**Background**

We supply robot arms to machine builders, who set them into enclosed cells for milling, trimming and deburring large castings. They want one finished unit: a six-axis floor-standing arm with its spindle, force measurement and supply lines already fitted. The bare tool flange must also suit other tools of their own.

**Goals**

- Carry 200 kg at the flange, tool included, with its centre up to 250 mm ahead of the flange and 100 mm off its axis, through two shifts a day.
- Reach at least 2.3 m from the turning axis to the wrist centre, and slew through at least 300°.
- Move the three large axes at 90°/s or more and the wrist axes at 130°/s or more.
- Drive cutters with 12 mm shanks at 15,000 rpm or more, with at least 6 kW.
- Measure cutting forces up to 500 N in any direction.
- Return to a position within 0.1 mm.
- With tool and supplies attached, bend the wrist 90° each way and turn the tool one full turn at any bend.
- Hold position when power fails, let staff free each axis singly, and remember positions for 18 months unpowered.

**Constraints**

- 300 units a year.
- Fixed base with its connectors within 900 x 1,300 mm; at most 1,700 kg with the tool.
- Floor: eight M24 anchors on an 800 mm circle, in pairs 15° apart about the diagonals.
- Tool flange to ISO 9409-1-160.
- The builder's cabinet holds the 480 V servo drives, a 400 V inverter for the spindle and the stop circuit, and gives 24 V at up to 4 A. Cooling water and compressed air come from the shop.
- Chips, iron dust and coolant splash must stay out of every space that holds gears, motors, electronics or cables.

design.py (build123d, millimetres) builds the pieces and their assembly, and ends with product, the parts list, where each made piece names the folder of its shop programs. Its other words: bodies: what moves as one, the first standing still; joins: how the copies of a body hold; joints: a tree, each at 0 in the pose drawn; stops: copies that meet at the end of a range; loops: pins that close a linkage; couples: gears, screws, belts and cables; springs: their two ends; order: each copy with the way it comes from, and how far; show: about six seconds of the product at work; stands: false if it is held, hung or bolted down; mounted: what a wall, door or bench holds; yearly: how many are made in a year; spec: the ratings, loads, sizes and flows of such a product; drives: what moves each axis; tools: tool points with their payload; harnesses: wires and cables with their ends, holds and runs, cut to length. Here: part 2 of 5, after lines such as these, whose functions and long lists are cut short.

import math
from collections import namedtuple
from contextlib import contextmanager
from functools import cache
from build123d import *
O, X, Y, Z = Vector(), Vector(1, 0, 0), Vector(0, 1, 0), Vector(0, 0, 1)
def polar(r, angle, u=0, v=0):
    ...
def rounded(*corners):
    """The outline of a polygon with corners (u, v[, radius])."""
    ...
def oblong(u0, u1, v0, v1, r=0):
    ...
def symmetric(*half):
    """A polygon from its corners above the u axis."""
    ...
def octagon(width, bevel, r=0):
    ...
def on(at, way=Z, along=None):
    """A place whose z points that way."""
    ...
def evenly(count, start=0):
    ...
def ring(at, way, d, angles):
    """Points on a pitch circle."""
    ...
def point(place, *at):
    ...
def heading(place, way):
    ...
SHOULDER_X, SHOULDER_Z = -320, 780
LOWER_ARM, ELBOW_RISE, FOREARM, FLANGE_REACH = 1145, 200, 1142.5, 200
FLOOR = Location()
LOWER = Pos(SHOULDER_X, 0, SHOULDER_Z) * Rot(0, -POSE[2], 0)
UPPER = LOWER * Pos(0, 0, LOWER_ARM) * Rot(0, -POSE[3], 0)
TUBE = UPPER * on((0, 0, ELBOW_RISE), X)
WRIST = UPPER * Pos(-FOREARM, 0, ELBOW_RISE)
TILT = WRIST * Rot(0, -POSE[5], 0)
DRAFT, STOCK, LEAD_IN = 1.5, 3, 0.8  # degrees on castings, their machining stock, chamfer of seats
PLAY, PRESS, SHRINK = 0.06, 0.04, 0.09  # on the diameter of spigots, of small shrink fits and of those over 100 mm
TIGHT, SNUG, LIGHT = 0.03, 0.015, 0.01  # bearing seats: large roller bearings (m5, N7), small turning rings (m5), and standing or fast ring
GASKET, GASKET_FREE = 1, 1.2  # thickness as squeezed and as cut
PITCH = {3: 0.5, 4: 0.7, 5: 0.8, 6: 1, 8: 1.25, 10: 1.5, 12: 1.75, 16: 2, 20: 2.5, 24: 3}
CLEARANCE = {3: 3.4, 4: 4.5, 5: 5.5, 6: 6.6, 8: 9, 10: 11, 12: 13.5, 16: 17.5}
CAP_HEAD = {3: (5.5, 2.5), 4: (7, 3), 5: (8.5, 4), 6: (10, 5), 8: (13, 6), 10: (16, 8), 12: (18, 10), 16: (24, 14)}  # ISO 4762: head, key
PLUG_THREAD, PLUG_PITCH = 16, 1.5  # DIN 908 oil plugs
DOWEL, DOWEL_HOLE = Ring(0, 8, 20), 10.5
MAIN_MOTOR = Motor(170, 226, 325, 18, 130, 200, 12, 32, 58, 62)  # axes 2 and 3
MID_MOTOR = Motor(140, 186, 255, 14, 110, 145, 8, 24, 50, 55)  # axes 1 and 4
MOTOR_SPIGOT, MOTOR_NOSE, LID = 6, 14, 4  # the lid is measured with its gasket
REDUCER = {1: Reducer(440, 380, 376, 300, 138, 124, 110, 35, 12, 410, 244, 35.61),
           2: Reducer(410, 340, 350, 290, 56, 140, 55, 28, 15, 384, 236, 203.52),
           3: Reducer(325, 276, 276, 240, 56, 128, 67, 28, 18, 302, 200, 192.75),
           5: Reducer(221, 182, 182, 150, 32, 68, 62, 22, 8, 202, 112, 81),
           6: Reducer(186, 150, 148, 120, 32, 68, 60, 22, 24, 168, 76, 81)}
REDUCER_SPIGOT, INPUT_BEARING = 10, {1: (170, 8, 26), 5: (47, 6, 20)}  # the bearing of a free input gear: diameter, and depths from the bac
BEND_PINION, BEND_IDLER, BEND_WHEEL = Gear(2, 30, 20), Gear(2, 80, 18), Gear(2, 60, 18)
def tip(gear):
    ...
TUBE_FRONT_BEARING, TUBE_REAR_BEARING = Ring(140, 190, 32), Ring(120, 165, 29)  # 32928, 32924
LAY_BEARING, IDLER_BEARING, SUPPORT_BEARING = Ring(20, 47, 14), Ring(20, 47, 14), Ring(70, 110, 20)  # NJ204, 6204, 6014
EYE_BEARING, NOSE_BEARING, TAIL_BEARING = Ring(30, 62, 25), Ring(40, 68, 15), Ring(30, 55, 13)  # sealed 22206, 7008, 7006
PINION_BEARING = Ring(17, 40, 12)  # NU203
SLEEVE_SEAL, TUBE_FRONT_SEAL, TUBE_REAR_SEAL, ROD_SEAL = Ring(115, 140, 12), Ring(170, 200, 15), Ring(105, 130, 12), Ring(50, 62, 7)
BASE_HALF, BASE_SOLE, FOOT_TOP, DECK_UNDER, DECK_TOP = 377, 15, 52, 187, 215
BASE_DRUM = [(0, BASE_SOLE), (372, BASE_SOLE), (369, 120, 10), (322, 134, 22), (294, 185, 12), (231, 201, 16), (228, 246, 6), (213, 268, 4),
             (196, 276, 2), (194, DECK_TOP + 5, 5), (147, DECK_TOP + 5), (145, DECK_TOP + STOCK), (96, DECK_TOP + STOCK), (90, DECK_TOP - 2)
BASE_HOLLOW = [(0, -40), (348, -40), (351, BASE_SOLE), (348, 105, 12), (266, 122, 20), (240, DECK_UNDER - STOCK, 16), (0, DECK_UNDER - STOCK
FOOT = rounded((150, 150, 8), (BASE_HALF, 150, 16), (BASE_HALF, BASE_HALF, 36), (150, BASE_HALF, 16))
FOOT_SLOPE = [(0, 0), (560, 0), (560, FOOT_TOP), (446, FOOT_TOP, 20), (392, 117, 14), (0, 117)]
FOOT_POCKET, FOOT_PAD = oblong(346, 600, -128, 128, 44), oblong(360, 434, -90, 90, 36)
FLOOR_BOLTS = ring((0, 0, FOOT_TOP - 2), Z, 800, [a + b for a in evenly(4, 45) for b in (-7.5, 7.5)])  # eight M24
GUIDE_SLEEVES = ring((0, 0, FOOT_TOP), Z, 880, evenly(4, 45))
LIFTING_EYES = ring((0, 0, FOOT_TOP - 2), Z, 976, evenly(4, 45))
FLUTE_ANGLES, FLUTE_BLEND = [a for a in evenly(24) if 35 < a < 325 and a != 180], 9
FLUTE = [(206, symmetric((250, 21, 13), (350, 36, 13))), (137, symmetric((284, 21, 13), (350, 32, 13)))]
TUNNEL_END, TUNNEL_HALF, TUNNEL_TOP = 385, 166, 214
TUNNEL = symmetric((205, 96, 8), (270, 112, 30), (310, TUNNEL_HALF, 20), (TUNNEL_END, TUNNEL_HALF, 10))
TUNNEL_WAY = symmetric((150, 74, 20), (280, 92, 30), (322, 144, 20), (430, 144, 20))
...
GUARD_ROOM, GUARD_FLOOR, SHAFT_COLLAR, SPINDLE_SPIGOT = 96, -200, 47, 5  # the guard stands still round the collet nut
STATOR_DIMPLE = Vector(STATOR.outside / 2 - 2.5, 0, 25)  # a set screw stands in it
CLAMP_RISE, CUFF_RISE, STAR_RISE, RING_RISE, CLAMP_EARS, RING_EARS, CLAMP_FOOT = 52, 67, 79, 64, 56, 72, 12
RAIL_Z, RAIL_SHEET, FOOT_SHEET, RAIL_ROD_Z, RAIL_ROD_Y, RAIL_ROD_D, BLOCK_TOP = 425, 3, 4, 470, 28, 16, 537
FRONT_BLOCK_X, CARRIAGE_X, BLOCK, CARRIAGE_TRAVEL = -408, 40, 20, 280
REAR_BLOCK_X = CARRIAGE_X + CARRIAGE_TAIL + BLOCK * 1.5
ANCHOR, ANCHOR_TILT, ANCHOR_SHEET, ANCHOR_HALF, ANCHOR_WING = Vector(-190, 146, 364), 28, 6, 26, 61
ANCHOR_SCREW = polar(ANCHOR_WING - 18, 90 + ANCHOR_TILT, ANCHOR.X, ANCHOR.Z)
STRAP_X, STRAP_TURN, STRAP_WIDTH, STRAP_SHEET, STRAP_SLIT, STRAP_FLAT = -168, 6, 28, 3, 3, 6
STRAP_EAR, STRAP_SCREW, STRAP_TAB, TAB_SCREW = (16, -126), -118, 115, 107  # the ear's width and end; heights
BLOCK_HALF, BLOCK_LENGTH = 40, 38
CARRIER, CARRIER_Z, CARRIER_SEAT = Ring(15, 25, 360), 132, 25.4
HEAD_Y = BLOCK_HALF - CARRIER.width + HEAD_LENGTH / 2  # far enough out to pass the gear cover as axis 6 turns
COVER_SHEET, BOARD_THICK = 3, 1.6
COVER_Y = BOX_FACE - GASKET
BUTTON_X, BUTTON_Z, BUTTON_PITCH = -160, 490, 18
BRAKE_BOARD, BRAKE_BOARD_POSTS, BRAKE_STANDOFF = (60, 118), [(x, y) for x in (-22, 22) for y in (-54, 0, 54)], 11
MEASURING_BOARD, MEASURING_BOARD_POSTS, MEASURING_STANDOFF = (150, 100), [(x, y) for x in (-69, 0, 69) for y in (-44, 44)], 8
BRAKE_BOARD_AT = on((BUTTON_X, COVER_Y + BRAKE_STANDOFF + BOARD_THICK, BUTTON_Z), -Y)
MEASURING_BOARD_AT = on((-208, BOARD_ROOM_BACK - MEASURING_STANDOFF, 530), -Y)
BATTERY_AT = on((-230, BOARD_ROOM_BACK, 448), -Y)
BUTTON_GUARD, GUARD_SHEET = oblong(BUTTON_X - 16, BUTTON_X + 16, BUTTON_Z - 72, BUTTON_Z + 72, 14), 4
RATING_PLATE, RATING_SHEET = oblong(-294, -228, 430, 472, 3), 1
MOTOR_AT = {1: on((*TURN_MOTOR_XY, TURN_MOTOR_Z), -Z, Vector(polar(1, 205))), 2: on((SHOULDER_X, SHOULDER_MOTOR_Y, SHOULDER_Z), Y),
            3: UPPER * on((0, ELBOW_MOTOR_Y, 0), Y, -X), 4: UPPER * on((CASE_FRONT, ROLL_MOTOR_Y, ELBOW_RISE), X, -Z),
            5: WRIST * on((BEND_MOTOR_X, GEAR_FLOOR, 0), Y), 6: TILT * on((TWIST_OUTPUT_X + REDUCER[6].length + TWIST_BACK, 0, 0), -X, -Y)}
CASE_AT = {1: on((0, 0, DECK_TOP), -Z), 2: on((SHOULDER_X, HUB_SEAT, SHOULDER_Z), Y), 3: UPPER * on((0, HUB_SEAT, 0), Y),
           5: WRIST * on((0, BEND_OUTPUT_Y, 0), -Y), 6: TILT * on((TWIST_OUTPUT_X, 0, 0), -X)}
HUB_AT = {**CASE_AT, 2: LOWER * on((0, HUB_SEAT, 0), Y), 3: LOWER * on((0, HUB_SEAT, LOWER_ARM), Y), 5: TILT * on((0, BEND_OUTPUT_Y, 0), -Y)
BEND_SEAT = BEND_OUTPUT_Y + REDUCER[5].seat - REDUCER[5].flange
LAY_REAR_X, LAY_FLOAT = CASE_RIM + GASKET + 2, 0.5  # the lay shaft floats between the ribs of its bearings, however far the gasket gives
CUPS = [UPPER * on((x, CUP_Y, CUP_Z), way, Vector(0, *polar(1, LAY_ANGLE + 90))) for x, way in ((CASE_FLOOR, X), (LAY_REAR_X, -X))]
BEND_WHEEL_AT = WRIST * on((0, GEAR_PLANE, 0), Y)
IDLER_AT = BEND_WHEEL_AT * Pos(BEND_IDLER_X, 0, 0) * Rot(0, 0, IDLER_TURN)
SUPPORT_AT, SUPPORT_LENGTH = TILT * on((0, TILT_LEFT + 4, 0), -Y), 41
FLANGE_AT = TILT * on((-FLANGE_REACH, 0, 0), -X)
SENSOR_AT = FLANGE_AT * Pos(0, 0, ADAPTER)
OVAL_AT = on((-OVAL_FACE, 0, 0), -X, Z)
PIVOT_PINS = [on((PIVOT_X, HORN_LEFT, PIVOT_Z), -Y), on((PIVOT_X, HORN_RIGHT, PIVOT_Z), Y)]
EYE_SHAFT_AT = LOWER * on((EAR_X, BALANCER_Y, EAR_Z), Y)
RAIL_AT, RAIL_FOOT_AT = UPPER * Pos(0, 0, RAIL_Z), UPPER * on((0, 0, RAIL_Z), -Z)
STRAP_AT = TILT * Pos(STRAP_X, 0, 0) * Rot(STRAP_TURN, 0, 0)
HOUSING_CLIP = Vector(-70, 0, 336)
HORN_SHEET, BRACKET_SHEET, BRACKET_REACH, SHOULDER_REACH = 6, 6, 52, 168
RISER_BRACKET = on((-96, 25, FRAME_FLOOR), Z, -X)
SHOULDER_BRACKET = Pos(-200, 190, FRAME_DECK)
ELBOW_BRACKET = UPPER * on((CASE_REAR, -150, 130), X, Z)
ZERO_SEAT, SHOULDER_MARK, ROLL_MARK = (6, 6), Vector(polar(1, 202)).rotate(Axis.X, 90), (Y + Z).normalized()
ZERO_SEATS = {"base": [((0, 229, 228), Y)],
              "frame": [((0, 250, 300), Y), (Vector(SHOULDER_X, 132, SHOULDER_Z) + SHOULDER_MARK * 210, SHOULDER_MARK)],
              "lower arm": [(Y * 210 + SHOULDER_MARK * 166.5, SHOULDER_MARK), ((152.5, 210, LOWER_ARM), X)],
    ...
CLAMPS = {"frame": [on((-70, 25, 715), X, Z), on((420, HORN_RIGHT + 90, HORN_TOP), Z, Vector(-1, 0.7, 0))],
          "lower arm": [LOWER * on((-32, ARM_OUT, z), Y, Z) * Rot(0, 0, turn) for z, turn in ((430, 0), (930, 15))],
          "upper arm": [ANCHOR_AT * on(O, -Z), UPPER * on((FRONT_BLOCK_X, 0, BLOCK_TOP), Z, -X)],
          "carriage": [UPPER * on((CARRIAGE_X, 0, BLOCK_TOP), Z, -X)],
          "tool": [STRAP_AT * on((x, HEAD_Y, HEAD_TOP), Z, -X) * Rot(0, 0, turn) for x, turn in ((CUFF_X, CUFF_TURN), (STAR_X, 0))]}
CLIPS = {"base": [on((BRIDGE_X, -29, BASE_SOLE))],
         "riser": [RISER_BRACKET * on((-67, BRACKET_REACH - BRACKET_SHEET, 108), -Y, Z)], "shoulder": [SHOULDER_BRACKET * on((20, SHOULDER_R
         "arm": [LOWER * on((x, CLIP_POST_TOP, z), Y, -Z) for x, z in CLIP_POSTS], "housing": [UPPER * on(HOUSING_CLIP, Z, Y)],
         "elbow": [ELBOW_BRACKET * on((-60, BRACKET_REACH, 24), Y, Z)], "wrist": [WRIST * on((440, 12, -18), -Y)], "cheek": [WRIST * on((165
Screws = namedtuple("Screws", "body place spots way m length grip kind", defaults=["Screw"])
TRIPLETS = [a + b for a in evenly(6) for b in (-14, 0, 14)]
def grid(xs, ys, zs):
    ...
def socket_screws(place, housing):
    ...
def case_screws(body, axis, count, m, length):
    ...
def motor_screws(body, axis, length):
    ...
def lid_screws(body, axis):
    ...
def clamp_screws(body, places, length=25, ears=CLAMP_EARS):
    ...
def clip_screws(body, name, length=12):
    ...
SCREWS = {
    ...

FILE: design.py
    "panel right": Screws("base", FLOOR, grid([490], [BOX_HALF + BOX_SHEET], (40, 180)), Y, 4, 8, BOX_SHEET),
    "earth": Screws("base", FLOOR, [EARTH_STUD], X, 6, 16, BOX_SHEET),
    "power socket": socket_screws(on(POWER_SOCKET, X), POWER_HOUSING), "spindle socket": socket_screws(on(SPINDLE_SOCKET), SPINDLE_HOUSING),
    "junction box": Screws("base", on(JUNCTION), grid((-55, 55), (-123, 123), [4]), Z, 4, 8, 4),
    "regulator": Screws("base", on(REGULATOR, X), grid((-14, 14), [0], [-PLATE_SHEET]), -Z, 5, 12, PLATE_SHEET),
    "case 1": case_screws("frame", 1, 24, 12, 60),
    "stop pin": Screws("frame", FLOOR, [STOP_SOCKET], Z, 12, 50, STOP_SOCKET.Z - NOSE_UNDER - STOP_PIN_STUB[1]),
    "motor 1": motor_screws("frame", 1, 30), "lid 1": lid_screws("frame", 1),
    "case 2": case_screws("frame", 2, 24, 12, 50),
    "motor 2": motor_screws("frame", 2, 35), "lid 2": lid_screws("frame", 2),
    "rear damper": Screws("frame", SHOULDER_DAMPERS[0], [(0, 0, 10)], Z, 8, 25, 10),
    "front damper": Screws("frame", SHOULDER_DAMPERS[1], [(0, 0, 10)], Z, 8, 25, 10),
    "board cover": Screws("frame", FLOOR, [(x, COVER_Y - COVER_SHEET, z) for x, z in COVER_SCREWS], -Y, 5, 12, COVER_SHEET + GASKET),
    "button guard": Screws("frame", FLOOR, grid([BUTTON_X], [COVER_Y - COVER_SHEET - GASKET - GUARD_SHEET], (BUTTON_Z - 60, BUTTON_Z + 60)), -Y, 3, 8, GUARD_SHEET + GASKET),
    "rating plate": Screws("frame", FLOOR, grid((-287, -235), [COVER_Y - COVER_SHEET - RATING_SHEET], (437, 465)), -Y, 3, 8, RATING_SHEET),
    "brake board": Screws("frame", BRAKE_BOARD_AT, [(x, y, 0) for x, y in BRAKE_BOARD_POSTS], -Z, 3, 16, BRAKE_STANDOFF + BOARD_THICK),
    "measuring board": Screws("frame", MEASURING_BOARD_AT, [(x, y, BOARD_THICK) for x, y in MEASURING_BOARD_POSTS], Z, 3, 16, MEASURING_STANDOFF + BOARD_THICK),
    "battery": Screws("frame", BATTERY_AT, grid((-44, 44), [0], [3]), Z, 5, 10, 3),
    "riser bracket": Screws("frame", RISER_BRACKET, grid((-12, 12), [18], [BRACKET_SHEET]), Z, 6, 12, BRACKET_SHEET),
    "riser clip": clip_screws("frame", "riser", 10),
    "shoulder bracket": Screws("frame", SHOULDER_BRACKET, grid((-18, 18), [14], [BRACKET_SHEET]), Z, 6, 16, BRACKET_SHEET),
    "shoulder clip": clip_screws("frame", "shoulder", 10),
    "riser clamp": clamp_screws("frame", CLAMPS["frame"][:1]),
    "horn plate": Screws("frame", FLOOR, [(x, HORN_RIGHT + HORN_SHEET, z) for x, z in ((250, 520), (305, 556))], Y, 8, 20, HORN_SHEET),
    "horn clamp": clamp_screws("frame", CLAMPS["frame"][1:], 20),
    **{f"{name} pivot": Screws("frame", at, ring(Z * PIVOT_CAP[1], Z, PIVOT_CIRCLE, evenly(4, 45)), Z, 6, 20, PIVOT_CAP[1], "Sunk screw") for name, at in zip(("left", "right"), PIVOT_PINS)},
    "guide": Screws("balancer", BALANCER, ring((0, 0, BARREL_NOSE + GUIDE_FLANGE[1]), Z, 108, evenly(6)), Z, 8, 25, GUIDE_FLANGE[1]),
    "end plate": Screws("balancer", BALANCER, ring((0, 0, BARREL_REAR - END_PLATE), Z, 322, evenly(10)), -Z, 10, 30, END_PLATE, "Shear screw"),
    "end cap": Screws("balancer", BALANCER, ring((0, 0, BARREL_REAR - END_PLATE - 5), Z, 144, evenly(4)), -Z, 6, 16, 5),
    "hub 2": Screws("lower arm", LOWER, ring((0, HUB_FLOOR, 0), Y, REDUCER[2].hub_circle, TRIPLETS), Y, 16, 55, HUB_FLOOR - HUB_SEAT),
    "hub 3": Screws("lower arm", LOWER, ring((0, HUB_FLOOR, LOWER_ARM), Y, REDUCER[3].hub_circle, TRIPLETS), Y, 12, 50, HUB_FLOOR - HUB_SEAT),
    "eye shaft": Screws("lower arm", EYE_SHAFT_AT, grid([0], (-26, 26), [EAR_HALF + 4]), Z, 6, 16, 6),
    "arm pad": Screws("lower arm", LOWER * ARM_PAD, grid((-22, 22), [0], [6]), Z, 6, 16, 6),
    **{f"{name} elbow damper": Screws("lower arm", LOWER * at, [(0, 0, 12)], Z, 8, 25, 12) for name, at in zip(("front", "rear"), ELBOW_DAMPERS)},
    "arm clips": clip_screws("lower arm", "arm"),
    "arm clamps": clamp_screws("lower arm", CLAMPS["lower arm"]),
    "case 3": case_screws("upper arm", 3, 20, 12, 50),
    "motor 3": motor_screws("upper arm", 3, 35), "lid 3": lid_screws("upper arm", 3),
    "motor 4": motor_screws("upper arm", 4, 25), "lid 4": lid_screws("upper arm", 4),
    "gear cover": Screws("upper arm", UPPER, [(CASE_RIM + 16, y, z) for y, z in CASE_SCREWS], X, 8, 30, 16),
    **{name: Screws("upper arm", at, ring(O, Z, CUP_CIRCLE, (0, 180)), Z, 4, 10, CUP_FLANGE[1]) for name, at in zip(("front cup", "rear cup"), CUPS)},
    "housing clip": clip_screws("upper arm", "housing"),
    "elbow bracket": Screws("upper arm", ELBOW_BRACKET, grid((5, 35), [20], [BRACKET_SHEET]), Z, 6, 16, BRACKET_SHEET),
    "elbow clip": clip_screws("upper arm", "elbow", 10),
    "anchor plate": Screws("upper arm", UPPER, [(ANCHOR_SCREW[0] + x, SADDLE_HALF + FOOT_SHEET + ANCHOR_SHEET, ANCHOR_SCREW[1]) for x in (-15, 15)], Y, 6, 12, ANCHOR_SHEET),
    "anchor clamp": clamp_screws("upper arm", CLAMPS["upper arm"][:1], 20),
    "retractor left": Screws("upper arm", UPPER, grid(SADDLES, [-SADDLE_HALF - FOOT_SHEET], [SADDLE_SCREW]), -Y, 10, 20, FOOT_SHEET),
    "retractor right": Screws("upper arm", UPPER, grid(SADDLES, [SADDLE_HALF + FOOT_SHEET], [SADDLE_SCREW]), Y, 10, 20, FOOT_SHEET),
    "front block": Screws("upper arm", RAIL_AT, grid([FRONT_BLOCK_X], (-34, 34), [0]), -Z, 8, 20, RAIL_SHEET),
    "rear block": Screws("upper arm", RAIL_AT, grid([REAR_BLOCK_X], (-42, 42), [-FOOT_SHEET]), -Z, 8, 25, RAIL_SHEET + FOOT_SHEET),
    "rail": Screws("upper arm", RAIL_AT, grid((CARRIAGE_X - BLOCK - CARRIAGE_TRAVEL - CAP_HEAD[8][0] / 2, -350), [0], [RAIL_SHEET]), Z, 8, 16, RAIL_SHEET),
    "rod fronts": Screws("upper arm", UPPER, grid([FRONT_BLOCK_X - BLOCK / 2], (-RAIL_ROD_Y, RAIL_ROD_Y), [RAIL_ROD_Z]), -X, 8, 30, BLOCK),
    "rod rears": Screws("upper arm", UPPER, grid([REAR_BLOCK_X + BLOCK / 2], (-RAIL_ROD_Y, RAIL_ROD_Y), [RAIL_ROD_Z]), X, 8, 30, BLOCK),
    "front ring": clamp_screws("upper arm", CLAMPS["upper arm"][1:], 30, RING_EARS),
    "carriage clamp": clamp_screws("carriage", CLAMPS["carriage"], 30, RING_EARS),
    "oval cover": Screws("wrist", TUBE * OVAL_AT, [(x, y, OVAL_SHEET + GASKET) for x, y in OVAL_SCREWS], Z, 5, 12, OVAL_SHEET + GASKET),
    "wrist": Screws("wrist", TUBE, ring((0, 0, TUBE_FACE + TUBE_FLANGE[1]), Z, 199, evenly(12, 15)), Z, 12, 40, TUBE_FLANGE[1]),
    "case 5": Screws("wrist", CASE_AT[5], ring((0, 0, -REDUCER[5].seat), Z, REDUCER[5].case_circle, evenly(12, 15)), -Z, 8, 35, REDUCER[5].flange),
    "motor 5": motor_screws("wrist", 5, 25),
    "bend plate": Screws("wrist", WRIST, [(x, GEAR_FACE, s * z) for x, z in ((142, 52), (BEND_MOTOR_X, 74)) for s in (1, -1)], Y, 8, 25, GEAR_FACE - GEAR_FLOOR),
    "idler": Screws("wrist", IDLER_AT, [(0, 0, 18)], Z, 10, 40, GEAR_PLANE + 18 - GEAR_FACE),
    "wrist gear cover": Screws("wrist", WRIST, [(x, GEAR_FACE + 10, z) for x, z in GEAR_COVER_SCREWS], Y, 6, 20, 10),
    "cable cover": Screws("wrist", WRIST, [(x, CABLE_FACE - 10, z) for x, z in CABLE_COVER_SCREWS], -Y, 6, 20, 10),
    "wrist clip": clip_screws("wrist", "wrist"), "cheek clip": clip_screws("wrist", "cheek"),
    **{f"{name} wrist damper": Screws("wrist", WRIST * at, grid((-46, 46), [0], [WRIST_DAMPER[2]]), Z, 5, 12, WRIST_DAMPER[2]) for name, at in zip(("upper", "lower"), WRIST_DAMPERS)},
    "bend wheel": Screws("bend wheel", BEND_WHEEL_AT, [Z * (BEND_WHEEL.width + BEND_WASHER.width)], Z, 8, 20, BEND_WASHER.width + BEND_NIP),
    "hub 5": Screws("tilt", HUB_AT[5], ring((0, 0, -REDUCER[5].length), Z, REDUCER[5].hub_circle, evenly(12, 15)), -Z, 10, 85, REDUCER[5].length),
    "support": Screws("tilt", SUPPORT_AT, ring((0, 0, SUPPORT_LENGTH), Z, 57, evenly(6, 30)), Z, 6, 50, SUPPORT_LENGTH),
    "case 6": case_screws("tilt", 6, 12, 8, 35),
    "motor 6": motor_screws("tilt", 6, 22),
    "motor cap": Screws("tilt", TILT, ring((TILT_REAR + 6, 0, 0), X, 170, evenly(4, 45)), X, 5, 12, 6),
    "hub 6": Screws("tool", HUB_AT[6], ring((0, 0, 15), Z, REDUCER[6].hub_circle, evenly(8)), Z, 10, 30, 15),
    "adapter": Screws("tool", FLANGE_AT, ring((0, 0, 7), Z, FLANGE_CIRCLE, evenly(6)), Z, 12, 25, 7),
    "sensor": Screws("tool", SENSOR_AT, ring((0, 0, 12), Z, 122, evenly(6, 30)), Z, 8, 25, 12),
    "spindle plate": Screws("tool", TILT, grid([PLATE_X - SPINDLE_PLATE], (-78, 78), (-18, 18)), -X, 8, 30, SPINDLE_PLATE),
    "spindle": Screws("tool", TILT, grid([PLATE_X - 9], (-44, 44), (-30, 110)), X, 8, 20, SPINDLE_PLATE - 9),
    "nose": Screws("tool", SPINDLE, ring((0, 0, NOSE_FLANGE + 7), Z, 123, evenly(4, 45)), -Z, 6, 45, SPINDLE_FOOT - NOSE_FLANGE - 7),
    "nose guard": Screws("tool", SPINDLE, ring(Z * GUARD_FLOOR, Z, 84, evenly(4, 45)), -Z, 5, 20, NOSE_END - GUARD_FLOOR),
    "stator": Screws("tool", SPINDLE, [STATOR_DIMPLE + X * 16], X, 8, 16, 0, "Set screw"),
    "spindle cap": Screws("tool", SPINDLE, ring((0, 0, SPINDLE_HEAD + 22), Z, 146, evenly(4, 45)), Z, 8, 35, 22),
    "terminal box": Screws("tool", SPINDLE, grid([-SPINDLE_SQUARE / 2 - 4], [0], (30, 110)), -X, 5, 12, 4),
    "strap": Screws("tool", STRAP_AT, [(0, -STRAP_SLIT / 2 - STRAP_SHEET, STRAP_SCREW)], -Y, 6, 16, STRAP_SLIT + 2 * STRAP_SHEET),
    **{name: Screws("tool", STRAP_AT * Rot(0, 0, a), grid((-7, 7), [-BLOCK_HALF - STRAP_SHEET], [TAB_SCREW]), -Y, 6, 12, STRAP_SHEET) for name, a in (("near tab", 0), ("far tab", 180))},
    **{name: Screws("tool", STRAP_AT, grid([0], (y - 20, y + 20), [CARRIER_Z + 23]), Z, 8, 35, 23 - CARRIER.outside / 2) for name, y in (("strap block", 0), ("clamp head", HEAD_Y))},
    "wrist clamps": clamp_screws("tool", CLAMPS["tool"]),
}


def screw_places(m, length, kind="Screw"):
    return [s.place * on(p, s.way) for s in SCREWS.values() if (s.kind, s.m, s.length) == (kind, m, length) for p in s.spots]


# ================================================================ features
CUTS = []  # the machined features, in the order they are drawn; each cam.py takes its piece's from here
BATCH = []


def plan(z):
    return Plane.XY.offset(z)


def side(y):
    return Plane.XZ.offset(-y)


def across(x):
    return Plane.YZ.offset(x)


def inset(outline, by):
    return [(u, v, r - by) for u, v, r in outline]


def sketch(outline):
    """The face within an outline."""
    if len(outline) == 1:
        return Face(Wire.make_circle(outline[0][2], Plane(Vector(outline[0][:2]))))
    runs, rim = [], []
    for (u, v, r), (p, q, s) in zip(outline, outline[1:] + outline[:1]):
        out = math.degrees(math.atan2(q - v, p - u) - math.acos((r - s) / math.hypot(p - u, q - v)))
        runs.append((Vector(polar(r, out, u, v)), Vector(polar(s, out, p, q))))
    for (start, end), (onward, _) in zip(runs, runs[1:] + runs[:1]):
        rim.append(Edge.make_line(start, end))
        if (onward - end).length > 1e-6:
            rim.append(Edge.make_tangent_arc(end, end - start, onward))
    return Face(Wire(rim))


def prism(view, outline, start, end, edge=0):
    """An outline extruded from one level of a view to another, with both rims rounded by edge."""
    with BuildPart() as body:
        way = view(end).origin - view(start).origin
        extrude(view(start) * sketch(outline), way.length, way.normalized())
        if edge:
            rims = body.edges().group_by(Axis(O, way))
            fillet(rims[0] + rims[-1], edge)
    return body.solid()


def lofted(view, *sections, edge=0, ruled=True):
    """A loft through (level, outline) pairs, with its last rim rounded by edge."""
    with BuildPart() as body:
        loft([view(level) * sketch(outline) for level, outline in sections], ruled=ruled)
        if edge:
            fillet(body.edges().group_by(Axis(O, view(sections[-1][0]).origin - view(sections[0][0]).origin))[-1], edge)
    return body.solid()


def drafted(view, outline, start, end, edge=0, draft=DRAFT):
    with BuildPart() as body:
        extrude(sketch(outline), abs(end - start), taper=draft)
        if edge:
            fillet(body.faces().sort_by(Axis.Z)[-1].edges(), edge)
        if (view(end).origin - view(start).origin).dot(view(start).z_dir) < 0:
            mirror(about=Plane.XY, mode=Mode.REPLACE)
    return view(start) * body.solid()


def spun(profile, at=O, way=Z):
    with BuildPart() as body:
        revolve(Plane.XZ * sketch(rounded(*profile)), Axis.Z)
    return on(at, way) * body.solid()


def rod(d, start, end, at=O, way=Z, bore=0):
    return spun([(bore / 2, start), (d / 2, start), (d / 2, end), (bore / 2, end)], at, way)


def boss(at, way, d, high):
    """A cast boss with its top at a point, flaring to its foot."""
    return spun([(0, 0), (d / 2, 0, 2), (d / 2 + min(high / 4, 6), -high), (0, -high)], at, way)


def scallops(view, outline, spots, r, top, floor):
    """Cast recesses for screw heads, open toward the rim."""
    rim = sketch(outline).outer_wire()
    mouths = [Vector(p) + (rim.closest_points(Vector(p))[0] - Vector(p)).normalized() * 24 for p in spots]
    return [lofted(view, (floor, [(*p, r), (m.X, m.Y, r + 6)]), (top, [(*p, r + 1.5), (m.X, m.Y, r + 7.5)])) for p, m in zip(spots, mouths)]


def cut(*solids):
    if BATCH:
        BATCH[0] += solids
    else:
        add(list(solids), mode=Mode.SUBTRACT)


@contextmanager
def machining():
    """The features within are cut from the casting in one go."""
    BATCH.append([])
    yield
    cut(*BATCH.pop())


def keep(solid):
    add(solid, mode=Mode.INTERSECT)


def note(kind, **sizes):
    CUTS.append(dict(kind=kind, **sizes))


def turned(outside, inside=(), lead_in=LEAD_IN):
    """A turned body about z. Each side is a list of steps (diameter, from, to[, diameter at its end]); free corners are chamfered."""
    flanks = [[p for d, a, b, *e in steps for p in (Vector(d / 2, a), Vector((e[0] if e else d) / 2, b))] for steps in (outside, inside or [(0, outside[0][1], outside[-1][2])])]
    corners = flanks[0] + flanks[1][::-1]
    corners = [p for p, q in zip(corners, corners[1:] + corners[:1]) if p != q]
    profile = []
    for before, p, after in zip(corners[-1:] + corners[:-1], corners, corners[1:] + corners[:1]):
        a, b = before - p, after - p
        size = min(lead_in, a.length / 2.5, b.length / 2.5)
        free = p.X > 0 and b.normalized().cross(a.normalized()).Z > 0.99 and size > 0.2
        profile += [p + a.normalized() * size, p + b.normalized() * size] if free else [p]
    profile = [(round(p.X, 4), round(p.Y, 4)) for p in profile]
    note("turned", profile=profile)
    return spun(profile)


def bore(at, way, d, depth, above=STOCK + 1):
    """A round seat, sunk from a face that looks that way, with its lead-in."""
    note("bore", at=Vector(at), way=way, d=d, depth=depth, above=above)
    cut(spun([(0, -depth), (d / 2, -depth), (d / 2, -LEAD_IN), (d / 2 + LEAD_IN, 0), (d / 2 + LEAD_IN, above), (0, above)], at, way))


def face(at, way, d, above=STOCK + 1):
    """A round machined face."""
    note("face", at=Vector(at), way=way, d=d, above=above)
    cut(rod(d, 0, above, at, way))


def skim(view, outline, level, way, above=STOCK + 1):
    """A machined face within an outline."""
    floor = view(level) * sketch(outline)
    note("skim", floor=floor, way=way, above=above)
    cut(Solid.extrude(floor, way * above))


def holes(spots, way, d, depth, reamed=False, blind=False, sink=0):
    note("hole", spots=[Vector(s) for s in spots], way=way, d=d, depth=depth, reamed=reamed, blind=blind, sink=sink)
    depth += 0 if blind else 1
    mouth = [(sink / 2, 2), (sink / 2, 0), (d / 2, (d - sink) / 2)] if sink else [(d / 2, 2)]
    cut(*[spun([(0, 2), *mouth, (d / 2, -depth), (0, -depth - 0.3 * d)], s, way) for s in spots])


def spot_faces(spots, way, d, above):
    note("spot", spots=[Vector(s) for s in spots], way=way, d=d, above=above)
    cut(*[rod(d, 0, above, s, way) for s in spots])


def tapped(spots, way, m, depth, pitch=None, drilled=None):
    """Threads at their major diameter, with the tap drill going on for two pitches, or as deep as is given."""
    pitch = pitch or PITCH[m]
    core, drilled = (m - pitch) / 2, drilled or depth + 2 * pitch
    note("tap", spots=[Vector(s) for s in spots], way=way, d=m, depth=depth, pitch=pitch, drilled=drilled)
    hole = spun([(0, 1), (m / 2, 1), (m / 2, -depth), (core, -depth), (core, -drilled), (0, -drilled - 0.6 * core)])
    cut(*[on(s, way) * hole for s in spots])


def zero_seats(link):
    for spot, way in ZERO_SEATS[link]:
        holes([spot], way, *ZERO_SEAT, reamed=True, blind=True)


def seen_from(own, name, sunk=0):
    """A set of screws in the coordinates of a piece that stands at own: their spots, so far below the heads, and the way they come out."""
    s = SCREWS[name]
    place = own.inverse() * s.place
    return [point(place, Vector(p) - s.way * sunk) for p in s.spots], Vector(heading(place, s.way))


def clear_for(own, *names, counterbore=0, room=2):
    for name in names:
        s = SCREWS[name]
        if counterbore:
            spot_faces(*seen_from(own, name), CAP_HEAD[s.m][0] + room, counterbore)
        holes(*seen_from(own, name), CLEARANCE[s.m], s.grip)


def tap_for(own, *names):
    for name in names:
        s = SCREWS[name]
        tapped(*seen_from(own, name, s.grip), s.m, math.ceil(s.length - s.grip + 2 * PITCH[s.m]))


def sheet(t, outline, *wings, view=plan, level=0):
    """Sheet metal on a level of a view. A wing (y of its outer face, outline in x and height) is folded up square, with an inner radius of t."""
    note("sheet", t=t, outline=outline, wings=wings, plane=view(level))
    extrude(view(level) * sketch(outline), t, view(level).z_dir)
    for y, wing in wings:
        out, root = math.copysign(1, y), [u for u, v, r in wing if v == 2 * t]
        bend = rod(4 * t, min(root), max(root), (0, y - out * 2 * t, 2 * t), X, bore=2 * t)
        add([prism(side, wing, y, y - out * t), *(bend & prism(across, oblong(y - out * 2 * t, y + out, -1, 2 * t), min(root), max(root))).solids()])


def wing(t, x0, x1, high, r=4):
    return rounded((x0, 2 * t), (x1, 2 * t), (x1, high, r), (x0, high, r))


def window(outline, t, view=plan, level=0):
    note("window", outline=outline)
    extrude(view(level) * sketch(outline), t, view(level).z_dir, mode=Mode.SUBTRACT)


def teeth(gear, start):
    """Cuts involute teeth into a blank, with a tooth on +x."""
    note("teeth", gear=gear, start=start)
    pitch, pressure = gear.module * gear.teeth / 2, math.radians(20)
    base, root, top = pitch * math.cos(pressure), pitch - 1.25 * gear.module, tip(gear) + 0.05

    def half(r):
        roll = math.acos(min(base / r, 1))
        return math.degrees((math.pi * gear.module / 2 - gear.thinned) / (2 * pitch) + math.tan(pressure) - pressure - math.tan(roll) + roll)

    low, rim = max(base, root), []
    for a in evenly(gear.teeth):
        rising, falling = [[polar(r, a + hand * half(r)) for r in (low, (low + top) / 2, top)] for hand in (-1, 1)]
        gap = [falling[0]] * (low > root) + [polar(root, a + half(low)), polar(root, a + 360 / gear.teeth - half(low))] + [polar(low, a + 360 / gear.teeth - half(low))] * (low > root)
        rim += [Edge.make_three_point_arc(*rising), Edge.make_line(rising[2], falling[2]), Edge.make_three_point_arc(*falling[::-1]), *map(Edge.make_line, gap, gap[1:])]
    cut(Solid.extrude(plan(start - 0.01) * Face(Wire.make_circle(top + 1), [Wire(rim)]), Z * (gear.width + 0.02)))


# ================================================================ castings: outside, cores, then the machined piece
@cache
def base_outside():
    with BuildPart() as foot:
        add(drafted(plan, FOOT, BASE_SOLE, 125))
        keep(spun(FOOT_SLOPE))
    with BuildPart() as base:
        add(spun(BASE_DRUM))
        flute = lofted(plan, *FLUTE, edge=FLUTE_BLEND)
        cut(*[Rot(0, 0, a) * flute for a in FLUTE_ANGLES])
        add([Rot(0, 0, a) * foot.solid() for a in evenly(4)])
        cut(*[Rot(0, 0, a) * drafted(plan, FOOT_POCKET, 135, FOOT_TOP, 6, draft=4) for a in evenly(4, 45)])
        add([Rot(0, 0, a) * drafted(plan, FOOT_PAD, BASE_SOLE, -STOCK, draft=5) for a in evenly(4, 45)])
        add(drafted(plan, TUNNEL, BASE_SOLE, TUNNEL_TOP + STOCK, draft=1))
        add([prism(side, lug, -30, 30) & drafted(plan, oblong(-400, 400, -half, half), 110, 280) for lug, half in ((STOP_LUG, 21), (ZERO_LUG, 26))])
        add([Rot(0, 0, math.degrees(math.atan2(y, x))) * drafted(plan, oblong(250, PLUG_FACE + 0.4, -28, 28), 125, 182, draft=0.7) for x, y, _ in (BASE_DRAIN, *BASE_CAPS)])
    return base.part


@cache
def base_cores():
    with BuildPart() as room:
        add([spun(BASE_HOLLOW), drafted(plan, TUNNEL_WAY, BASE_SOLE, DECK_UNDER - STOCK, 10)])
        cut(*[Rot(0, 0, a) * drafted(plan, inset(FOOT_POCKET, -16), 135, BASE_SOLE) for a in evenly(4, 45)])
        cut(drafted(plan, DRAIN_RIB, DECK_UNDER, BASE_DRAIN[2] - 16, 6))
        add(drafted(plan, [(0, 0, SLEEVE_SEAL.bore / 2 - STOCK)], DECK_UNDER - 10, DECK_TOP + 40))
    return [room.part]

def make_base():
    with BuildPart() as base:
        add(base_outside())
        cut(*base_cores())
        with machining():
            for a in evenly(4, 45):
                skim(lambda z: plan(z).rotated((0, 0, a)), inset(FOOT_PAD, -1), 0, -Z)
            face((0, 0, DECK_UNDER), -Z, SLEEVE_FLANGE + 6)
            skim(plan, oblong(326, TUNNEL_END + 12, -TUNNEL_HALF - 12, TUNNEL_HALF + 12, 11), TUNNEL_TOP, Z)
            bore((0, 0, DECK_TOP + 5), Z, REDUCER[1].hub, 5)
            bore((0, 0, DECK_UNDER), -Z, SLEEVE_SEAL.bore + PLAY, DECK_TOP - DECK_UNDER + 1)
            spot_faces(FLOOR_BOLTS, Z, 50, 4)
            holes(FLOOR_BOLTS, Z, 30, FOOT_TOP)
            holes(GUIDE_SLEEVES, Z, 20, FOOT_TOP)
            spot_faces(LIFTING_EYES, Z, 40, 4)
            tapped(LIFTING_EYES, Z, 16, FOOT_TOP - BASE_SOLE + 2)
            spot_faces([(SPINDLE_SOCKET.X, SPINDLE_SOCKET.Y, DECK_UNDER - 5)], Z, 30, 34)
            tap_for(FLOOR, "sleeve", "dress plate", "bridge")
            clear_for(FLOOR, "hub 1", counterbore=STOCK + 1)
            for x, y, z in BASE_CAPS:
                tapped([(x, y, z)], Vector(x, y).normalized(), PLUG_THREAD, 16, PLUG_PITCH)
            spot_faces([DRAIN_WELL], Z, 54, 5)
            holes([DRAIN_DOWN], Z, 12, DRAIN_DOWN.Z - BASE_DRAIN[2], blind=True)
            tapped([BASE_DRAIN], -Y, PLUG_THREAD, 16, PLUG_PITCH, drilled=DRAIN_DOWN.Y - BASE_DRAIN[1] + 2)
            zero_seats("base")
    return base.part


def reducer_room(axis, at, way):
    """The cast room for a reducer's tail, below its seat."""
    r = REDUCER[axis]
    foot, floor = r.pilot / 2 - 4.5, r.seat - r.length - 5
    return spun([(0, 30), (r.pilot / 2 - 2, 30), (foot, floor + 20), (foot, floor, 5), (0, floor)], at, way)


@cache
def frame_outside():
    with BuildPart() as cheek:
        add(lofted(side, (CHEEK_FACE + STOCK, inset(CHEEK, 3)), (0, CHEEK), (-200, inset(CHEEK, 6))))
        split(bisect_by=CHEEK_LEAN)
        fillet(cheek.faces().sort_by(Axis(O, CHEEK_LEAN.z_dir))[0].edges(), 9)
    with BuildPart() as cradle:
        add([prism(side, HORN, HORN_LEFT, HORN_RIGHT, 8), rod(PIVOT_CAP[0] + 4, HORN_LEFT - STOCK, HORN_RIGHT + STOCK, (PIVOT_X, 0, PIVOT_Z), Y)])
        cut(prism(across, CRADLE_OUTSIDE, 0, 450), prism(across, CRADLE_INSIDE, 0, 450))
    with BuildPart() as hollows:
        add([prism(plan, VAULT, CAVE_TOP - 90, VAULT_TOP, 6), drafted(side, LIGHTENING_POCKET, -160, VAULT_BACK, 4, draft=1)])
        cut(rod(REDUCER[2].pilot + 28, POCKET_FLOOR_Y, CHEEK_FACE, (SHOULDER_X, 0, SHOULDER_Z), Y))
    with BuildPart() as frame:
        add(spun(FRAME_RING))
        add(lofted(plan, (NOSE_UNDER + 4, inset(DECK, 20)), (FRAME_FLOOR + 2, DECK), (FRAME_DECK, DECK), edge=6))
        add(boss((STOP_PIN_X, 0, NOSE_UNDER - STOCK), -Z, 64, 24))
        cut(spun([(0, FRAME_FLOOR), (221, FRAME_FLOOR, 5), (224, FRAME_DECK + 1), (0, FRAME_DECK + 1)]))
        add(cheek.part)
        add(lofted(side, (-20, BOARD_BOX_ROOT), (BOX_FACE + 14, BOARD_BOX), (BOX_FACE - STOCK, inset(BOARD_BOX, 0.5)), edge=12))
        add(prism(side, BUTTRESS, 50, 124, 8))
        add(Pos(-370, 0, 0) * Rot(0, 0, -24) * prism(across, FRONT_RIB, -12, 12, 3))
        cut(drafted(side, MOTOR_POCKET, -210, POCKET_FLOOR_Y, 8, draft=1), *hollows.solids())
        cut(prism(plan, CAVE, FRAME_FLOOR, CAVE_TOP, 3), lofted(plan, *RIB_BACK))
        add([cradle.part, boss(STOP_SOCKET, Z, 84, STOP_SOCKET.Z - FRAME_FLOOR + 2)])
        add(MOTOR_AT[1] * drafted(plan, octagon(MID_MOTOR.square + 2, 10, 4), TURN_MOTOR_Z - GEAR_ROOM_Z - 6, -STOCK))
        add(drafted(side, SHOULDER_PAD, POCKET_FLOOR_Y + 1, SHOULDER_MOTOR_Y - STOCK))
        add([boss(p, -Y, 34, 10) for p in SHOULDER_PLUGS] + [boss((x, BOX_FACE - 8, z), -Y, 32, 8) for x, z in FORK_PADS] + [boss(p, -Y, 36, 26) for p in (FRAME_CAP, SHOULDER_DRAIN)])
        add(rod(40, 20, SHOULDER_DRAIN_WAY + 14, SHOULDER_DRAIN, Y))
        add([Pos(SHOULDER_X, 0, SHOULDER_Z) * Rot(0, a, 0) * prism(across, DAMPER_LEDGE, 0, math.copysign(LEDGE_THICK, a), 3) for a in DAMPER_ANGLES])
        add(CLAMPS["frame"][0] * prism(plan, oblong(-24, 24, -70, 70, 8), -45, 0, 3))
        cut(reducer_room(2, (SHOULDER_X, CHEEK_FACE, SHOULDER_Z), Y))
        cut(drafted(side, [(SHOULDER_X, SHOULDER_Z, MAIN_MOTOR.pilot / 2 - STOCK)], 0, 60))
        cut(spun(FRAME_UNDERSIDE), spun(PINION_WELL, (*TURN_MOTOR_XY, TURN_MOTOR_Z)))
        cut(drafted(plan, [(STOP_PIN_X, 0, STOP_PIN_STUB[0] / 2 - STOCK)], NOSE_UNDER - 2 * STOCK, NOSE_UNDER + STOP_PIN_STUB[1], 5, draft=1))
        cut(prism(side, BOARD_ROOM, BOARD_ROOM_BACK, BOX_FACE + 18, 3), prism(side, BOARD_WINDOW, BOX_FACE + 20, BOX_FACE - 10))
    return frame.part


def make_frame():
    shoulder = Vector(SHOULDER_X, 0, SHOULDER_Z)
    with BuildPart() as frame:
        add(frame_outside())
        with machining():
            face((0, 0, TURN_SEAT), -Z, REDUCER[1].outside + 4)
            bore((0, 0, TURN_SEAT), -Z, REDUCER[1].pilot, REDUCER_SPIGOT + 2)
            face((STOP_PIN_X, 0, NOSE_UNDER), -Z, 68)
            holes([(STOP_PIN_X, 0, NOSE_UNDER)], -Z, STOP_PIN_STUB[0], STOP_PIN_STUB[1] + 1, blind=True)
            bore((0, 0, GEAR_ROOM_Z), -Z, SLEEVE_SEAL.outside, SLEEVE_SEAL.width, above=1)
            face((*TURN_MOTOR_XY, TURN_MOTOR_Z), Z, MID_MOTOR.corners + 1)
            bore((*TURN_MOTOR_XY, TURN_MOTOR_Z), Z, MID_MOTOR.pilot, MOTOR_SPIGOT + 1)
            face(shoulder + Y * CHEEK_FACE, Y, 2 * CHEEK_RADIUS + 2)
            bore(shoulder + Y * CHEEK_FACE, Y, REDUCER[2].pilot, REDUCER_SPIGOT + 2)
            skim(side, inset(SHOULDER_PAD, -2), SHOULDER_MOTOR_Y, -Y)
            bore(shoulder + Y * SHOULDER_MOTOR_Y, -Y, MAIN_MOTOR.pilot, 32)
            skim(side, inset(BOARD_COVER, -2), BOX_FACE, -Y)
            for y, way in ((HORN_LEFT, -Y), (HORN_RIGHT, Y)):
                face((PIVOT_X, y, PIVOT_Z), way, PIVOT_CAP[0] + 10)
                holes([(PIVOT_X, y, PIVOT_Z)], way, PIVOT_SEAT, HORN_WALL, reamed=True)
            tapped(SHOULDER_PLUGS, -Y, PLUG_THREAD, 30, PLUG_PITCH)
            tapped([FRAME_CAP], -Y, PLUG_THREAD, 15, PLUG_PITCH)
            tapped([SHOULDER_DRAIN], -Y, PLUG_THREAD, 15, PLUG_PITCH, drilled=SHOULDER_DRAIN_WAY)
            tapped(TURN_PLUGS, Z, PLUG_THREAD, 22, PLUG_PITCH)
            tapped([(x, BOX_FACE - 8, z) for x, z in FORK_PADS], -Y, 12, 16)
            holes([CABLE_PORT], X, PORT_D, 16)
            holes([(STOP_PIN_X, 0, NOSE_UNDER + STOP_PIN_STUB[1] + 1)], -Z, CLEARANCE[12], SCREWS["stop pin"].grip)
            zero_seats("frame")
            tap_for(FLOOR, "case 1", "case 2", "motor 1", "motor 2", "board cover", "rear damper", "front damper", "measuring board",
                    "riser bracket", "shoulder bracket", "horn plate", "riser clamp", "battery", "left pivot", "right pivot")
    return frame.part


def arm_body(outline, wall):
    """The lower arm's bevelled beam, or with a wall the room inside it."""
    return lofted(side, (ARM_OUT - wall, inset(outline, BEVEL_WIDTH - wall / 2)), (ARM_BEVEL - wall / 2, inset(outline, 2)), (ARM_PARTING, outline),
                  (ARM_IN + wall, inset(outline, 3)), edge=22 - wall)


@cache
def lower_arm_outside():
    with BuildPart() as arm:
        add(arm_body(ARM_OUTLINE, 0))
        fillet([e for e in arm.edges() if e.bounding_box().size.Y < 1 and e.center().Y > ARM_PARTING + 1], 24)
        keep(prism(across, ARM_TAPER, -300, 300))
        for out in (-1, 1):
            add(drafted(side, EAR, ARM_PARTING, BALANCER_Y + out * EAR_HALF, 5))
        add([boss((x, ARM_IN - 5, z), -Y, 26, 8) for x, z in ARM_BOSSES] + [drafted(side, pad, ARM_OUT - 4, ARM_OUT + 4, 2, draft=5) for pad in OUTER_BOSSES])
        add(lofted(side, (ARM_IN + 1, inset(ARM_PANEL, -6)), (ARM_IN - ARM_PANEL_HIGH, ARM_PANEL)))
        add([Rot(0, a, 0) * drafted(side, oblong(-17, 17, 220, 262, 8), ARM_IN + 5, 140, 3) for a in STOP_LUGS])
        add(drafted(side, ELBOW_STOP, ARM_IN + 5, ELBOW_STOP_Y - 27, 2))
        add(ARM_PAD * drafted(plan, oblong(-42, 42, -22, 22, 12), -12, 0, draft=20))
        for axis, (z, _) in ARM_HUBS.items():
            cut(drafted(side, [(0, z, REDUCER[axis].hub / 2 - STOCK)], ARM_IN - 1, HUB_SEAT - STOCK, 2, draft=3))
            cut(drafted(side, [(0, z, REDUCER[axis].hub_circle / 2 - 22)], ARM_IN, HUB_SEAT + 10, 4, draft=5))
    return arm.part


@cache
def lower_arm_cores():
    wide, long = ARM_WINDOW
    with BuildPart() as room:
        add(arm_body(inset(ARM_OUTLINE, ARM_WALL), ARM_WALL))
        keep(prism(across, inset(ARM_TAPER, ARM_WALL), -300, 300))
        keep(prism(side, ARM_ROOM, ARM_IN, ARM_OUT))
        for axis, (z, r) in ARM_HUBS.items():
            cut(boss((0, HUB_FLOOR + 2, z), Y, REDUCER[axis].hub + 24, 32))
            add([drafted(side, [(0, z, r + 3)], ARM_PARTING, end, 5) for end in (HUB_FLOOR + 2, ARM_OUT + 30)])
        cut(*[boss((x, CLIP_POST_TOP, z), Y, 24, 40) for x, z in CLIP_POSTS])
        add([drafted(side, oblong(x - wide / 2, x + wide / 2, z - long / 2, z + long / 2, 32), ARM_IN + 20, ARM_IN - 40) for x, z in ARM_WINDOWS])
    with BuildPart() as fork:
        add(prism(side, oblong(90, 300, -130, 95), BALANCER_Y - EAR_SLOT, BALANCER_Y + EAR_SLOT))
        cut(rod(340, ARM_IN, ARM_OUT, O, Y))
        add(rod(2 * EYE_OUTSIDE + 10, -EAR_SLOT, EAR_SLOT, (EAR_X, BALANCER_Y, EAR_Z), Y))
    return [room.part, fork.part]


def make_lower_arm():
    ear = Vector(EAR_X, BALANCER_Y + EAR_HALF - 2, EAR_Z)
    with BuildPart() as arm:
        add(lower_arm_outside())
        cut(*lower_arm_cores())
        with machining():
            for axis, (z, _) in ARM_HUBS.items():
                bore((0, ARM_IN, z), -Y, REDUCER[axis].hub, HUB_SEAT - ARM_IN, above=1)
            clear_for(LOWER, "hub 2", "hub 3", counterbore=4)
            face(ear, Y, 70)
            bore(ear, Y, EYE_BEARING.bore + 6, EAR_HALF - EAR_SLOT)
            bore(ear - Y * (2 * EAR_HALF - 2), -Y, EYE_BEARING.bore, EAR_HALF - EAR_SLOT, above=1)
            tapped([(x, ARM_OUT + 4, z) for x, z in OUTER_HOLES], Y, 8, 10)
            tapped(JACKING_HOLES, Y, 8, 24)
            tap_for(LOWER, "eye shaft", "arm clips", "arm clamps", "arm pad", "front elbow damper", "rear elbow damper")
            zero_seats("lower arm")
    return arm.part


def stop_nose(out):
    """As it stands against its damper, on that side of the lower arm."""
    heel, rim = ELBOW_STOP_RADIUS - 42, ELBOW_STOP_RADIUS + 22
    head, nape, neck, foot = [oblong(out * NOSE_FACE, out * (NOSE_FACE + thick), -far, -near, 6)
                              for thick, near, far in ((NOSE_THICK, heel, rim), (NOSE_NECK, heel, rim), (NOSE_NECK, 110, rim), (NOSE_NECK, 90, 150))]
    if out > 0:
        return prism(side, head, 110, NOSE_TIP)
    return lofted(side, (70, foot), (ELBOW_FACE - 6, neck)) + lofted(side, (ELBOW_FACE - 6, nape), (NOSE_TIP, head))


@cache
def arm_housing_outside():
    axis = (0, 0, ELBOW_RISE)
    with BuildPart() as case:
        add(lofted(across, *CASE_ROWS, edge=CASE_BLEND, ruled=False))
        cut(prism(across, ROLL_MOTOR_BAY, 150, CASE_FRONT + 2, 3))
    with BuildPart() as housing:
        add([prism(across, HOUSING_SECTION, -125, CASE_FRONT + 5), prism(across, FLANK, FLANK_FRONT, CASE_FRONT + 15, 10)])
        add(case.part)
        add([spun(HOUSING_COLLAR, axis, X), prism(across, COLLAR_LUG, HOUSING_FRONT + 3, -125, 3)])
        add(spun(ELBOW_DRUM, O, Y))
        add([prism(side, ELBOW_GUSSET, 52, 96, 8), prism(side, ELBOW_LUG, 56, 104, 8)])
        add([at * stop_nose(out) for out, at in STOP_NOSES])
        add(prism(side, oblong(-88, 88, -88, 100, 22), ELBOW_MOTOR_Y + 12, ELBOW_MOTOR_Y - STOCK))
        add(prism(across, inset(ROLL_MOTOR_SEAT, 2), CASE_FRONT + 8, CASE_FRONT - STOCK))
        add([boss(p, -Y, 34, 10) for p in ELBOW_PLUGS])
        add([prism(side, oblong(x - 16, x + 16, 305, SADDLE_TOP, 12), STOCK - SADDLE_HALF, SADDLE_HALF - STOCK) for x in SADDLES])
        add([rod(24, -SADDLE_HALF - STOCK, SADDLE_HALF + STOCK, (x, 0, SADDLE_SCREW), Y) for x in SADDLES])
        add(boss(HOUSING_CLIP, Z, 26, 14))
    return housing.part


@cache
def arm_housing_cores():
    seat = CASE_FLOOR - TUBE_REAR_BEARING.width - 9
    with BuildPart() as room:
        add(lofted(across, *HUMP_ROOM))
        cut(rod(TUBE_REAR_BEARING.outside + 36, seat - 6, CASE_FLOOR, (0, 0, ELBOW_RISE), X), rod(CUP_D + 24, seat + 12, CASE_FLOOR, (0, LAY_Y, LAY_Z), X))
        add([prism(across, inset(HOUSING_SECTION, HOUSING_WALL), -100, seat, 12), prism(across, inset(FLANK, HOUSING_WALL), FLANK_FRONT + HOUSING_WALL, seat - 15, 3)])
        cut(spun(ELBOW_DRUM, O, Y))
        add(spun(HOUSING_CORE, (0, 0, ELBOW_RISE), X))
        add(drafted(across, inset(GEAR_CASE, CASE_WALL - CASE_RELIEF), CASE_RIM + 60, CASE_FLOOR, 2, draft=1))
        add(rod(MID_MOTOR.pilot - 2 * STOCK, CASE_FRONT - 30, CASE_FLOOR + 5, (0, ROLL_MOTOR_Y, ELBOW_RISE), X))
    with BuildPart() as elbow:
        add(reducer_room(3, (0, ELBOW_FACE, 0), Y))
        add(rod(MAIN_MOTOR.pilot - 2 * STOCK, 0, ELBOW_FACE, O, Y))
    return [room.part, elbow.part]


def cup_seat(x, way):
    """For an eccentric cup and its flange, with a relief behind the bearing's inner ring."""
    mouth, (flange, thick) = Vector(x, CUP_Y, CUP_Z), CUP_FLANGE
    bore(mouth, way, flange + 2, thick, above=1)
    bore(mouth - way * thick, way, CUP_D, LAY_BEARING.width - thick, above=1)
    bore(mouth - way * LAY_BEARING.width, way, LAY_BEARING.outside - 10, 2, above=1)


def make_arm_housing():
    front = Vector(HOUSING_FRONT, 0, ELBOW_RISE)
    with BuildPart() as housing:
        add(arm_housing_outside())
        cut(*arm_housing_cores())
        with machining():
            face((0, ELBOW_FACE, 0), Y, 2 * ELBOW_RADIUS + 4)
            bore((0, ELBOW_FACE, 0), Y, REDUCER[3].pilot, REDUCER_SPIGOT + 2)
            skim(side, oblong(-92, 92, -92, 87, 11), ELBOW_MOTOR_Y, -Y)
            bore((0, ELBOW_MOTOR_Y, 0), -Y, MAIN_MOTOR.pilot, 32)
            tapped(ELBOW_PLUGS, -Y, PLUG_THREAD, 32, PLUG_PITCH)
            tapped(FLANK_HOLES, -Y, 6, 6)
            tapped([ELBOW_EYE], -Y, 16, 28)
            for x, y, z in grid(SADDLES, (-SADDLE_HALF, SADDLE_HALF), [SADDLE_SCREW]):
                face((x, y, z), Y * math.copysign(1, y), 30)
            face(front, -X, 240)
            bore(front, -X, TUBE_FRONT_SEAL.outside, TUBE_FRONT_SEAL.width)
            bore(front + X * TUBE_FRONT_SEAL.width, -X, TUBE_FRONT_BEARING.outside - TIGHT, TUBE_FRONT_BEARING.width + 2)
            skim(across, inset(GEAR_CASE, -3), CASE_RIM, X)
            holes([(CASE_RIM, *p) for p in CASE_DOWELS], X, DOWEL.outside, 11.5, reamed=True, blind=True)
            bore((CASE_FLOOR, 0, ELBOW_RISE), X, TUBE_REAR_BEARING.outside - TIGHT, TUBE_REAR_BEARING.width, above=1)
            cup_seat(CASE_FLOOR, X)
            bore((CASE_FLOOR, ROLL_MOTOR_Y, ELBOW_RISE), X, MID_MOTOR.pilot, CASE_FLOOR - CASE_FRONT + STOCK + 1, above=1)
            skim(across, ROLL_MOTOR_SEAT, CASE_FRONT, -X)
            tap_for(UPPER, "case 3", "motor 3", "motor 4", "gear cover", "front cup", "retractor left", "retractor right", "housing clip")
            zero_seats("upper arm")
    return housing.part


@cache
def gear_cover_outside():
    with BuildPart() as cover:
        add(drafted(across, GEAR_CASE, CASE_RIM + GASKET - STOCK, CASE_REAR, 12, draft=3))
        cut(*scallops(across, GEAR_CASE, CASE_SCREWS, 8.5, CASE_REAR + 1, CASE_RIM + 17))
    return cover.part


@cache
def gear_cover_cores():
    rim = CASE_RIM + GASKET
    with BuildPart() as room:
        add([drafted(across, inset(GEAR_CASE, CASE_WALL + 3), rim - STOCK, end, 6, draft=3) for end in (CASE_REAR - 14, rim - 40)])
        cut(boss((LAY_REAR_X, LAY_Y, LAY_Z), -X, 100, 24), boss((LAY_REAR_X, ROLL_MOTOR_Y, ELBOW_RISE), -X, 60, 24), boss((CASE_REAR - 22, 0, ELBOW_RISE), -X, 150, 10))
        cut(*[boss(p, -X, 20, 10) for p in seen_from(UPPER, "elbow bracket", BRACKET_SHEET + 22)[0]])
        add(drafted(across, [(0, ELBOW_RISE, TUBE_REAR_SEAL.bore / 2)], rim, CASE_REAR + 25))
    return [room.part]


def make_gear_cover():
    rim = CASE_RIM + GASKET
    with BuildPart() as cover:
        add(gear_cover_outside())
        cut(*gear_cover_cores())
        with machining():
            skim(across, inset(GEAR_CASE, -3), rim, -X)
            holes([(rim, *p) for p in CASE_DOWELS], -X, DOWEL.outside, 8.5, reamed=True, blind=True)
            cup_seat(LAY_REAR_X, -X)
            bore((LAY_REAR_X, ROLL_MOTOR_Y, ELBOW_RISE), -X, PINION_BEARING.outside - PRESS, PINION_BEARING.width, above=1)
            bore((LAY_REAR_X + PINION_BEARING.width, ROLL_MOTOR_Y, ELBOW_RISE), -X, PINION_BEARING.outside - 8, 2, above=1)
            bore((CASE_REAR, 0, ELBOW_RISE), X, TUBE_REAR_SEAL.outside, TUBE_REAR_SEAL.width, above=1)
            bore((CASE_REAR - TUBE_REAR_SEAL.width, 0, ELBOW_RISE), X, TUBE_REAR_SEAL.bore + 6, 12)
            tapped(CASE_PLUGS, X, PLUG_THREAD, 18, PLUG_PITCH)
            clear_for(UPPER, "gear cover", counterbore=2)
            tap_for(UPPER, "elbow bracket", "rear cup")
    return cover.part


def tube_steps():
    shoulder = FRONT_BEARING_X + TUBE_FRONT_BEARING.width + 4
    return [(TUBE_SPIGOT[0] - 0.2, TUBE_FACE - TUBE_SPIGOT[1], TUBE_FACE), (TUBE_FLANGE[0], TUBE_FACE, HOUSING_FRONT - 3),
            (TUBE_FRONT_SEAL.bore, HOUSING_FRONT - 3, FRONT_BEARING_X - 2), (158, FRONT_BEARING_X - 2, FRONT_BEARING_X), (TUBE_FRONT_BEARING.bore + TIGHT, FRONT_BEARING_X, shoulder),
            (130, shoulder, CASE_FLOOR - 36), (TUBE_REAR_BEARING.bore, CASE_FLOOR - 36, GEAR_X), (TUBE_GEAR_SEAT + SHRINK, GEAR_X, NUT_X - 4),
            (TUBE_NUT.bore, NUT_X - 4, WHEEL_X), (TUBE_REAR_SEAL.bore, WHEEL_X, TUBE_END)]


@cache
def arm_tube_outside():
    flange, back, r = TUBE_FLANGE[0] / 2, TUBE_FACE + TUBE_FLANGE[1], TUBE_D / 2
    nose, collar = TUBE_FACE - TUBE_SPIGOT[1] - STOCK, HOUSING_FRONT
    with BuildPart() as tube:
        add(spun([(0, nose), (83, nose), (83, TUBE_FACE - STOCK), (flange + STOCK, TUBE_FACE - STOCK), (flange + STOCK, back + 2), (r, back + 2), (r, -420, 400), (r + 3, -205, 30),
                  (105, -186, 4), (105, collar), (88, collar), (88, FRONT_BEARING_X + STOCK), (73, FRONT_BEARING_X + STOCK), (73, -108), (68, -100), (68, CASE_FLOOR - 33),
                  (63, CASE_FLOOR - 30), (63, CASE_FLOOR), (60, NUT_X), (56, TUBE_END + STOCK), (0, TUBE_END + STOCK)]))
        add(OVAL_AT * drafted(plan, inset(OVAL, -5), -26, 0, draft=4))
        add([Rot(0, 0, a) * OVAL_AT * drafted(plan, TUBE_BOSS, -10, 3, 2, draft=10) for a in (0, -90)])
    return tube.part


@cache
def arm_tube_cores():
    with BuildPart() as room:
        add(spun([(0, TUBE_FACE - 70), (68, TUBE_FACE - 70), (68, -540, 10), (75, -520, 10), (77, -180, 20), (53, -150, 12), (53, CASE_FLOOR - 63, 20),
                  (TUBE_BORE / 2, CASE_FLOOR - 27, 20), (TUBE_BORE / 2, TUBE_END + 70), (0, TUBE_END + 70)]))
        add(OVAL_AT * drafted(plan, OVAL_WINDOW, -40, 30))
    return [room.part]


def make_arm_tube():
    wide, high, long = TUBE_KEY
    with BuildPart() as tube:
        add(arm_tube_outside())
        cut(*arm_tube_cores())
        keep(turned(tube_steps()))
        cut(rod(TUBE_FLANGE[0] + 1, 0, STOCK, Z * (TUBE_FACE + TUBE_FLANGE[1]), bore=TUBE_D))
        for out in (-1, 1):
            skim(across, oblong(-wide / 2, wide / 2, KEY_X - KEYWAY_CORNER, KEY_X + long + KEYWAY_CORNER, KEYWAY_CORNER), out * KEY_FLOOR, X * out, above=11)
        spots, way = seen_from(TUBE, "wrist", TUBE_FLANGE[1])
        holes(spots, -way, CLEARANCE[12], TUBE_FLANGE[1])
        tap_for(TUBE, "oval cover")
        zero_seats("tube")
    return tube.part


def wrist_body(wall):
    return lofted(across, *[(x, rounded((left + wall, wall - half, a - wall), (right - wall, wall - half, b - wall), (right - wall, half - wall, b - wall), (left + wall, half - wall, a - wall)))
                            for x, left, right, half, a, b in WRIST_ROWS], ruled=False)


@cache
def wrist_housing_outside():
    with BuildPart() as wrist:
        add(wrist_body(0))
        add(spun([(0, WRIST_REAR - 30), (114, WRIST_REAR - 30, 3), (114, WRIST_REAR + STOCK), (0, WRIST_REAR + STOCK)], O, X))
        add(lofted(side, (CABLE_FACE - STOCK, CABLE_CHEEK), (-FORK_GAP + 4, inset(CABLE_CHEEK, -1)), (-50, inset(CABLE_CHEEK, 12))))
        add(lofted(side, (GEAR_FACE + STOCK, GEAR_CHEEK), (FORK_GAP - 4, inset(GEAR_CHEEK, -2)), (50, inset(GEAR_CHEEK, 16))))
        cut(drafted(side, inset(GEAR_CHEEK, CHEEK_RIM), GEAR_FACE + 10, GEAR_FLOOR + STOCK), drafted(side, inset(CABLE_CHEEK, 23), CABLE_FACE - 5, CABLE_FACE))
        cut(drafted(side, [(0, 0, REDUCER[5].outside / 2 + 4)], GEAR_FACE, BEND_SEAT + STOCK))
    return wrist.part

@cache
def wrist_housing_cores():
    gap = prism(side, THROAT, -FORK_GAP, GEAR_GAP)
    with BuildPart() as fork:
        add(gap)
        add([rod(REDUCER[5].nose - 2 * STOCK, 0, GEAR_FACE, O, Y), rod(SUPPORT_BEARING.outside - 14, 0, 160, O, -Y)])
    with BuildPart() as room:
        add(wrist_body(WRIST_WALL))
        keep(prism(side, symmetric((WRIST_REAR - 34, 190), (311, 190), (152, 0, 20)), -200, 200))
        cut(boss(point(WRIST.inverse() * CLIPS["wrist"][0], O), -Y, 26, 135))
        cut(*[boss(p, -Y, 20, 20) for p in seen_from(WRIST, "bend plate", SCREWS["bend plate"].grip + BEND_BOSS)[0]])
        add(rod(TUBE_SPIGOT[0] - 16, WRIST_REAR - 40, WRIST_REAR + 60, O, X))
        add(drafted(side, WRIST_WINDOW, -80, -170))
        add(drafted(side, oblong(BEND_MOTOR_X - 60, BEND_MOTOR_X + 60, -60, 60, 18), 90, 190))
    return [fork.part, room.part]
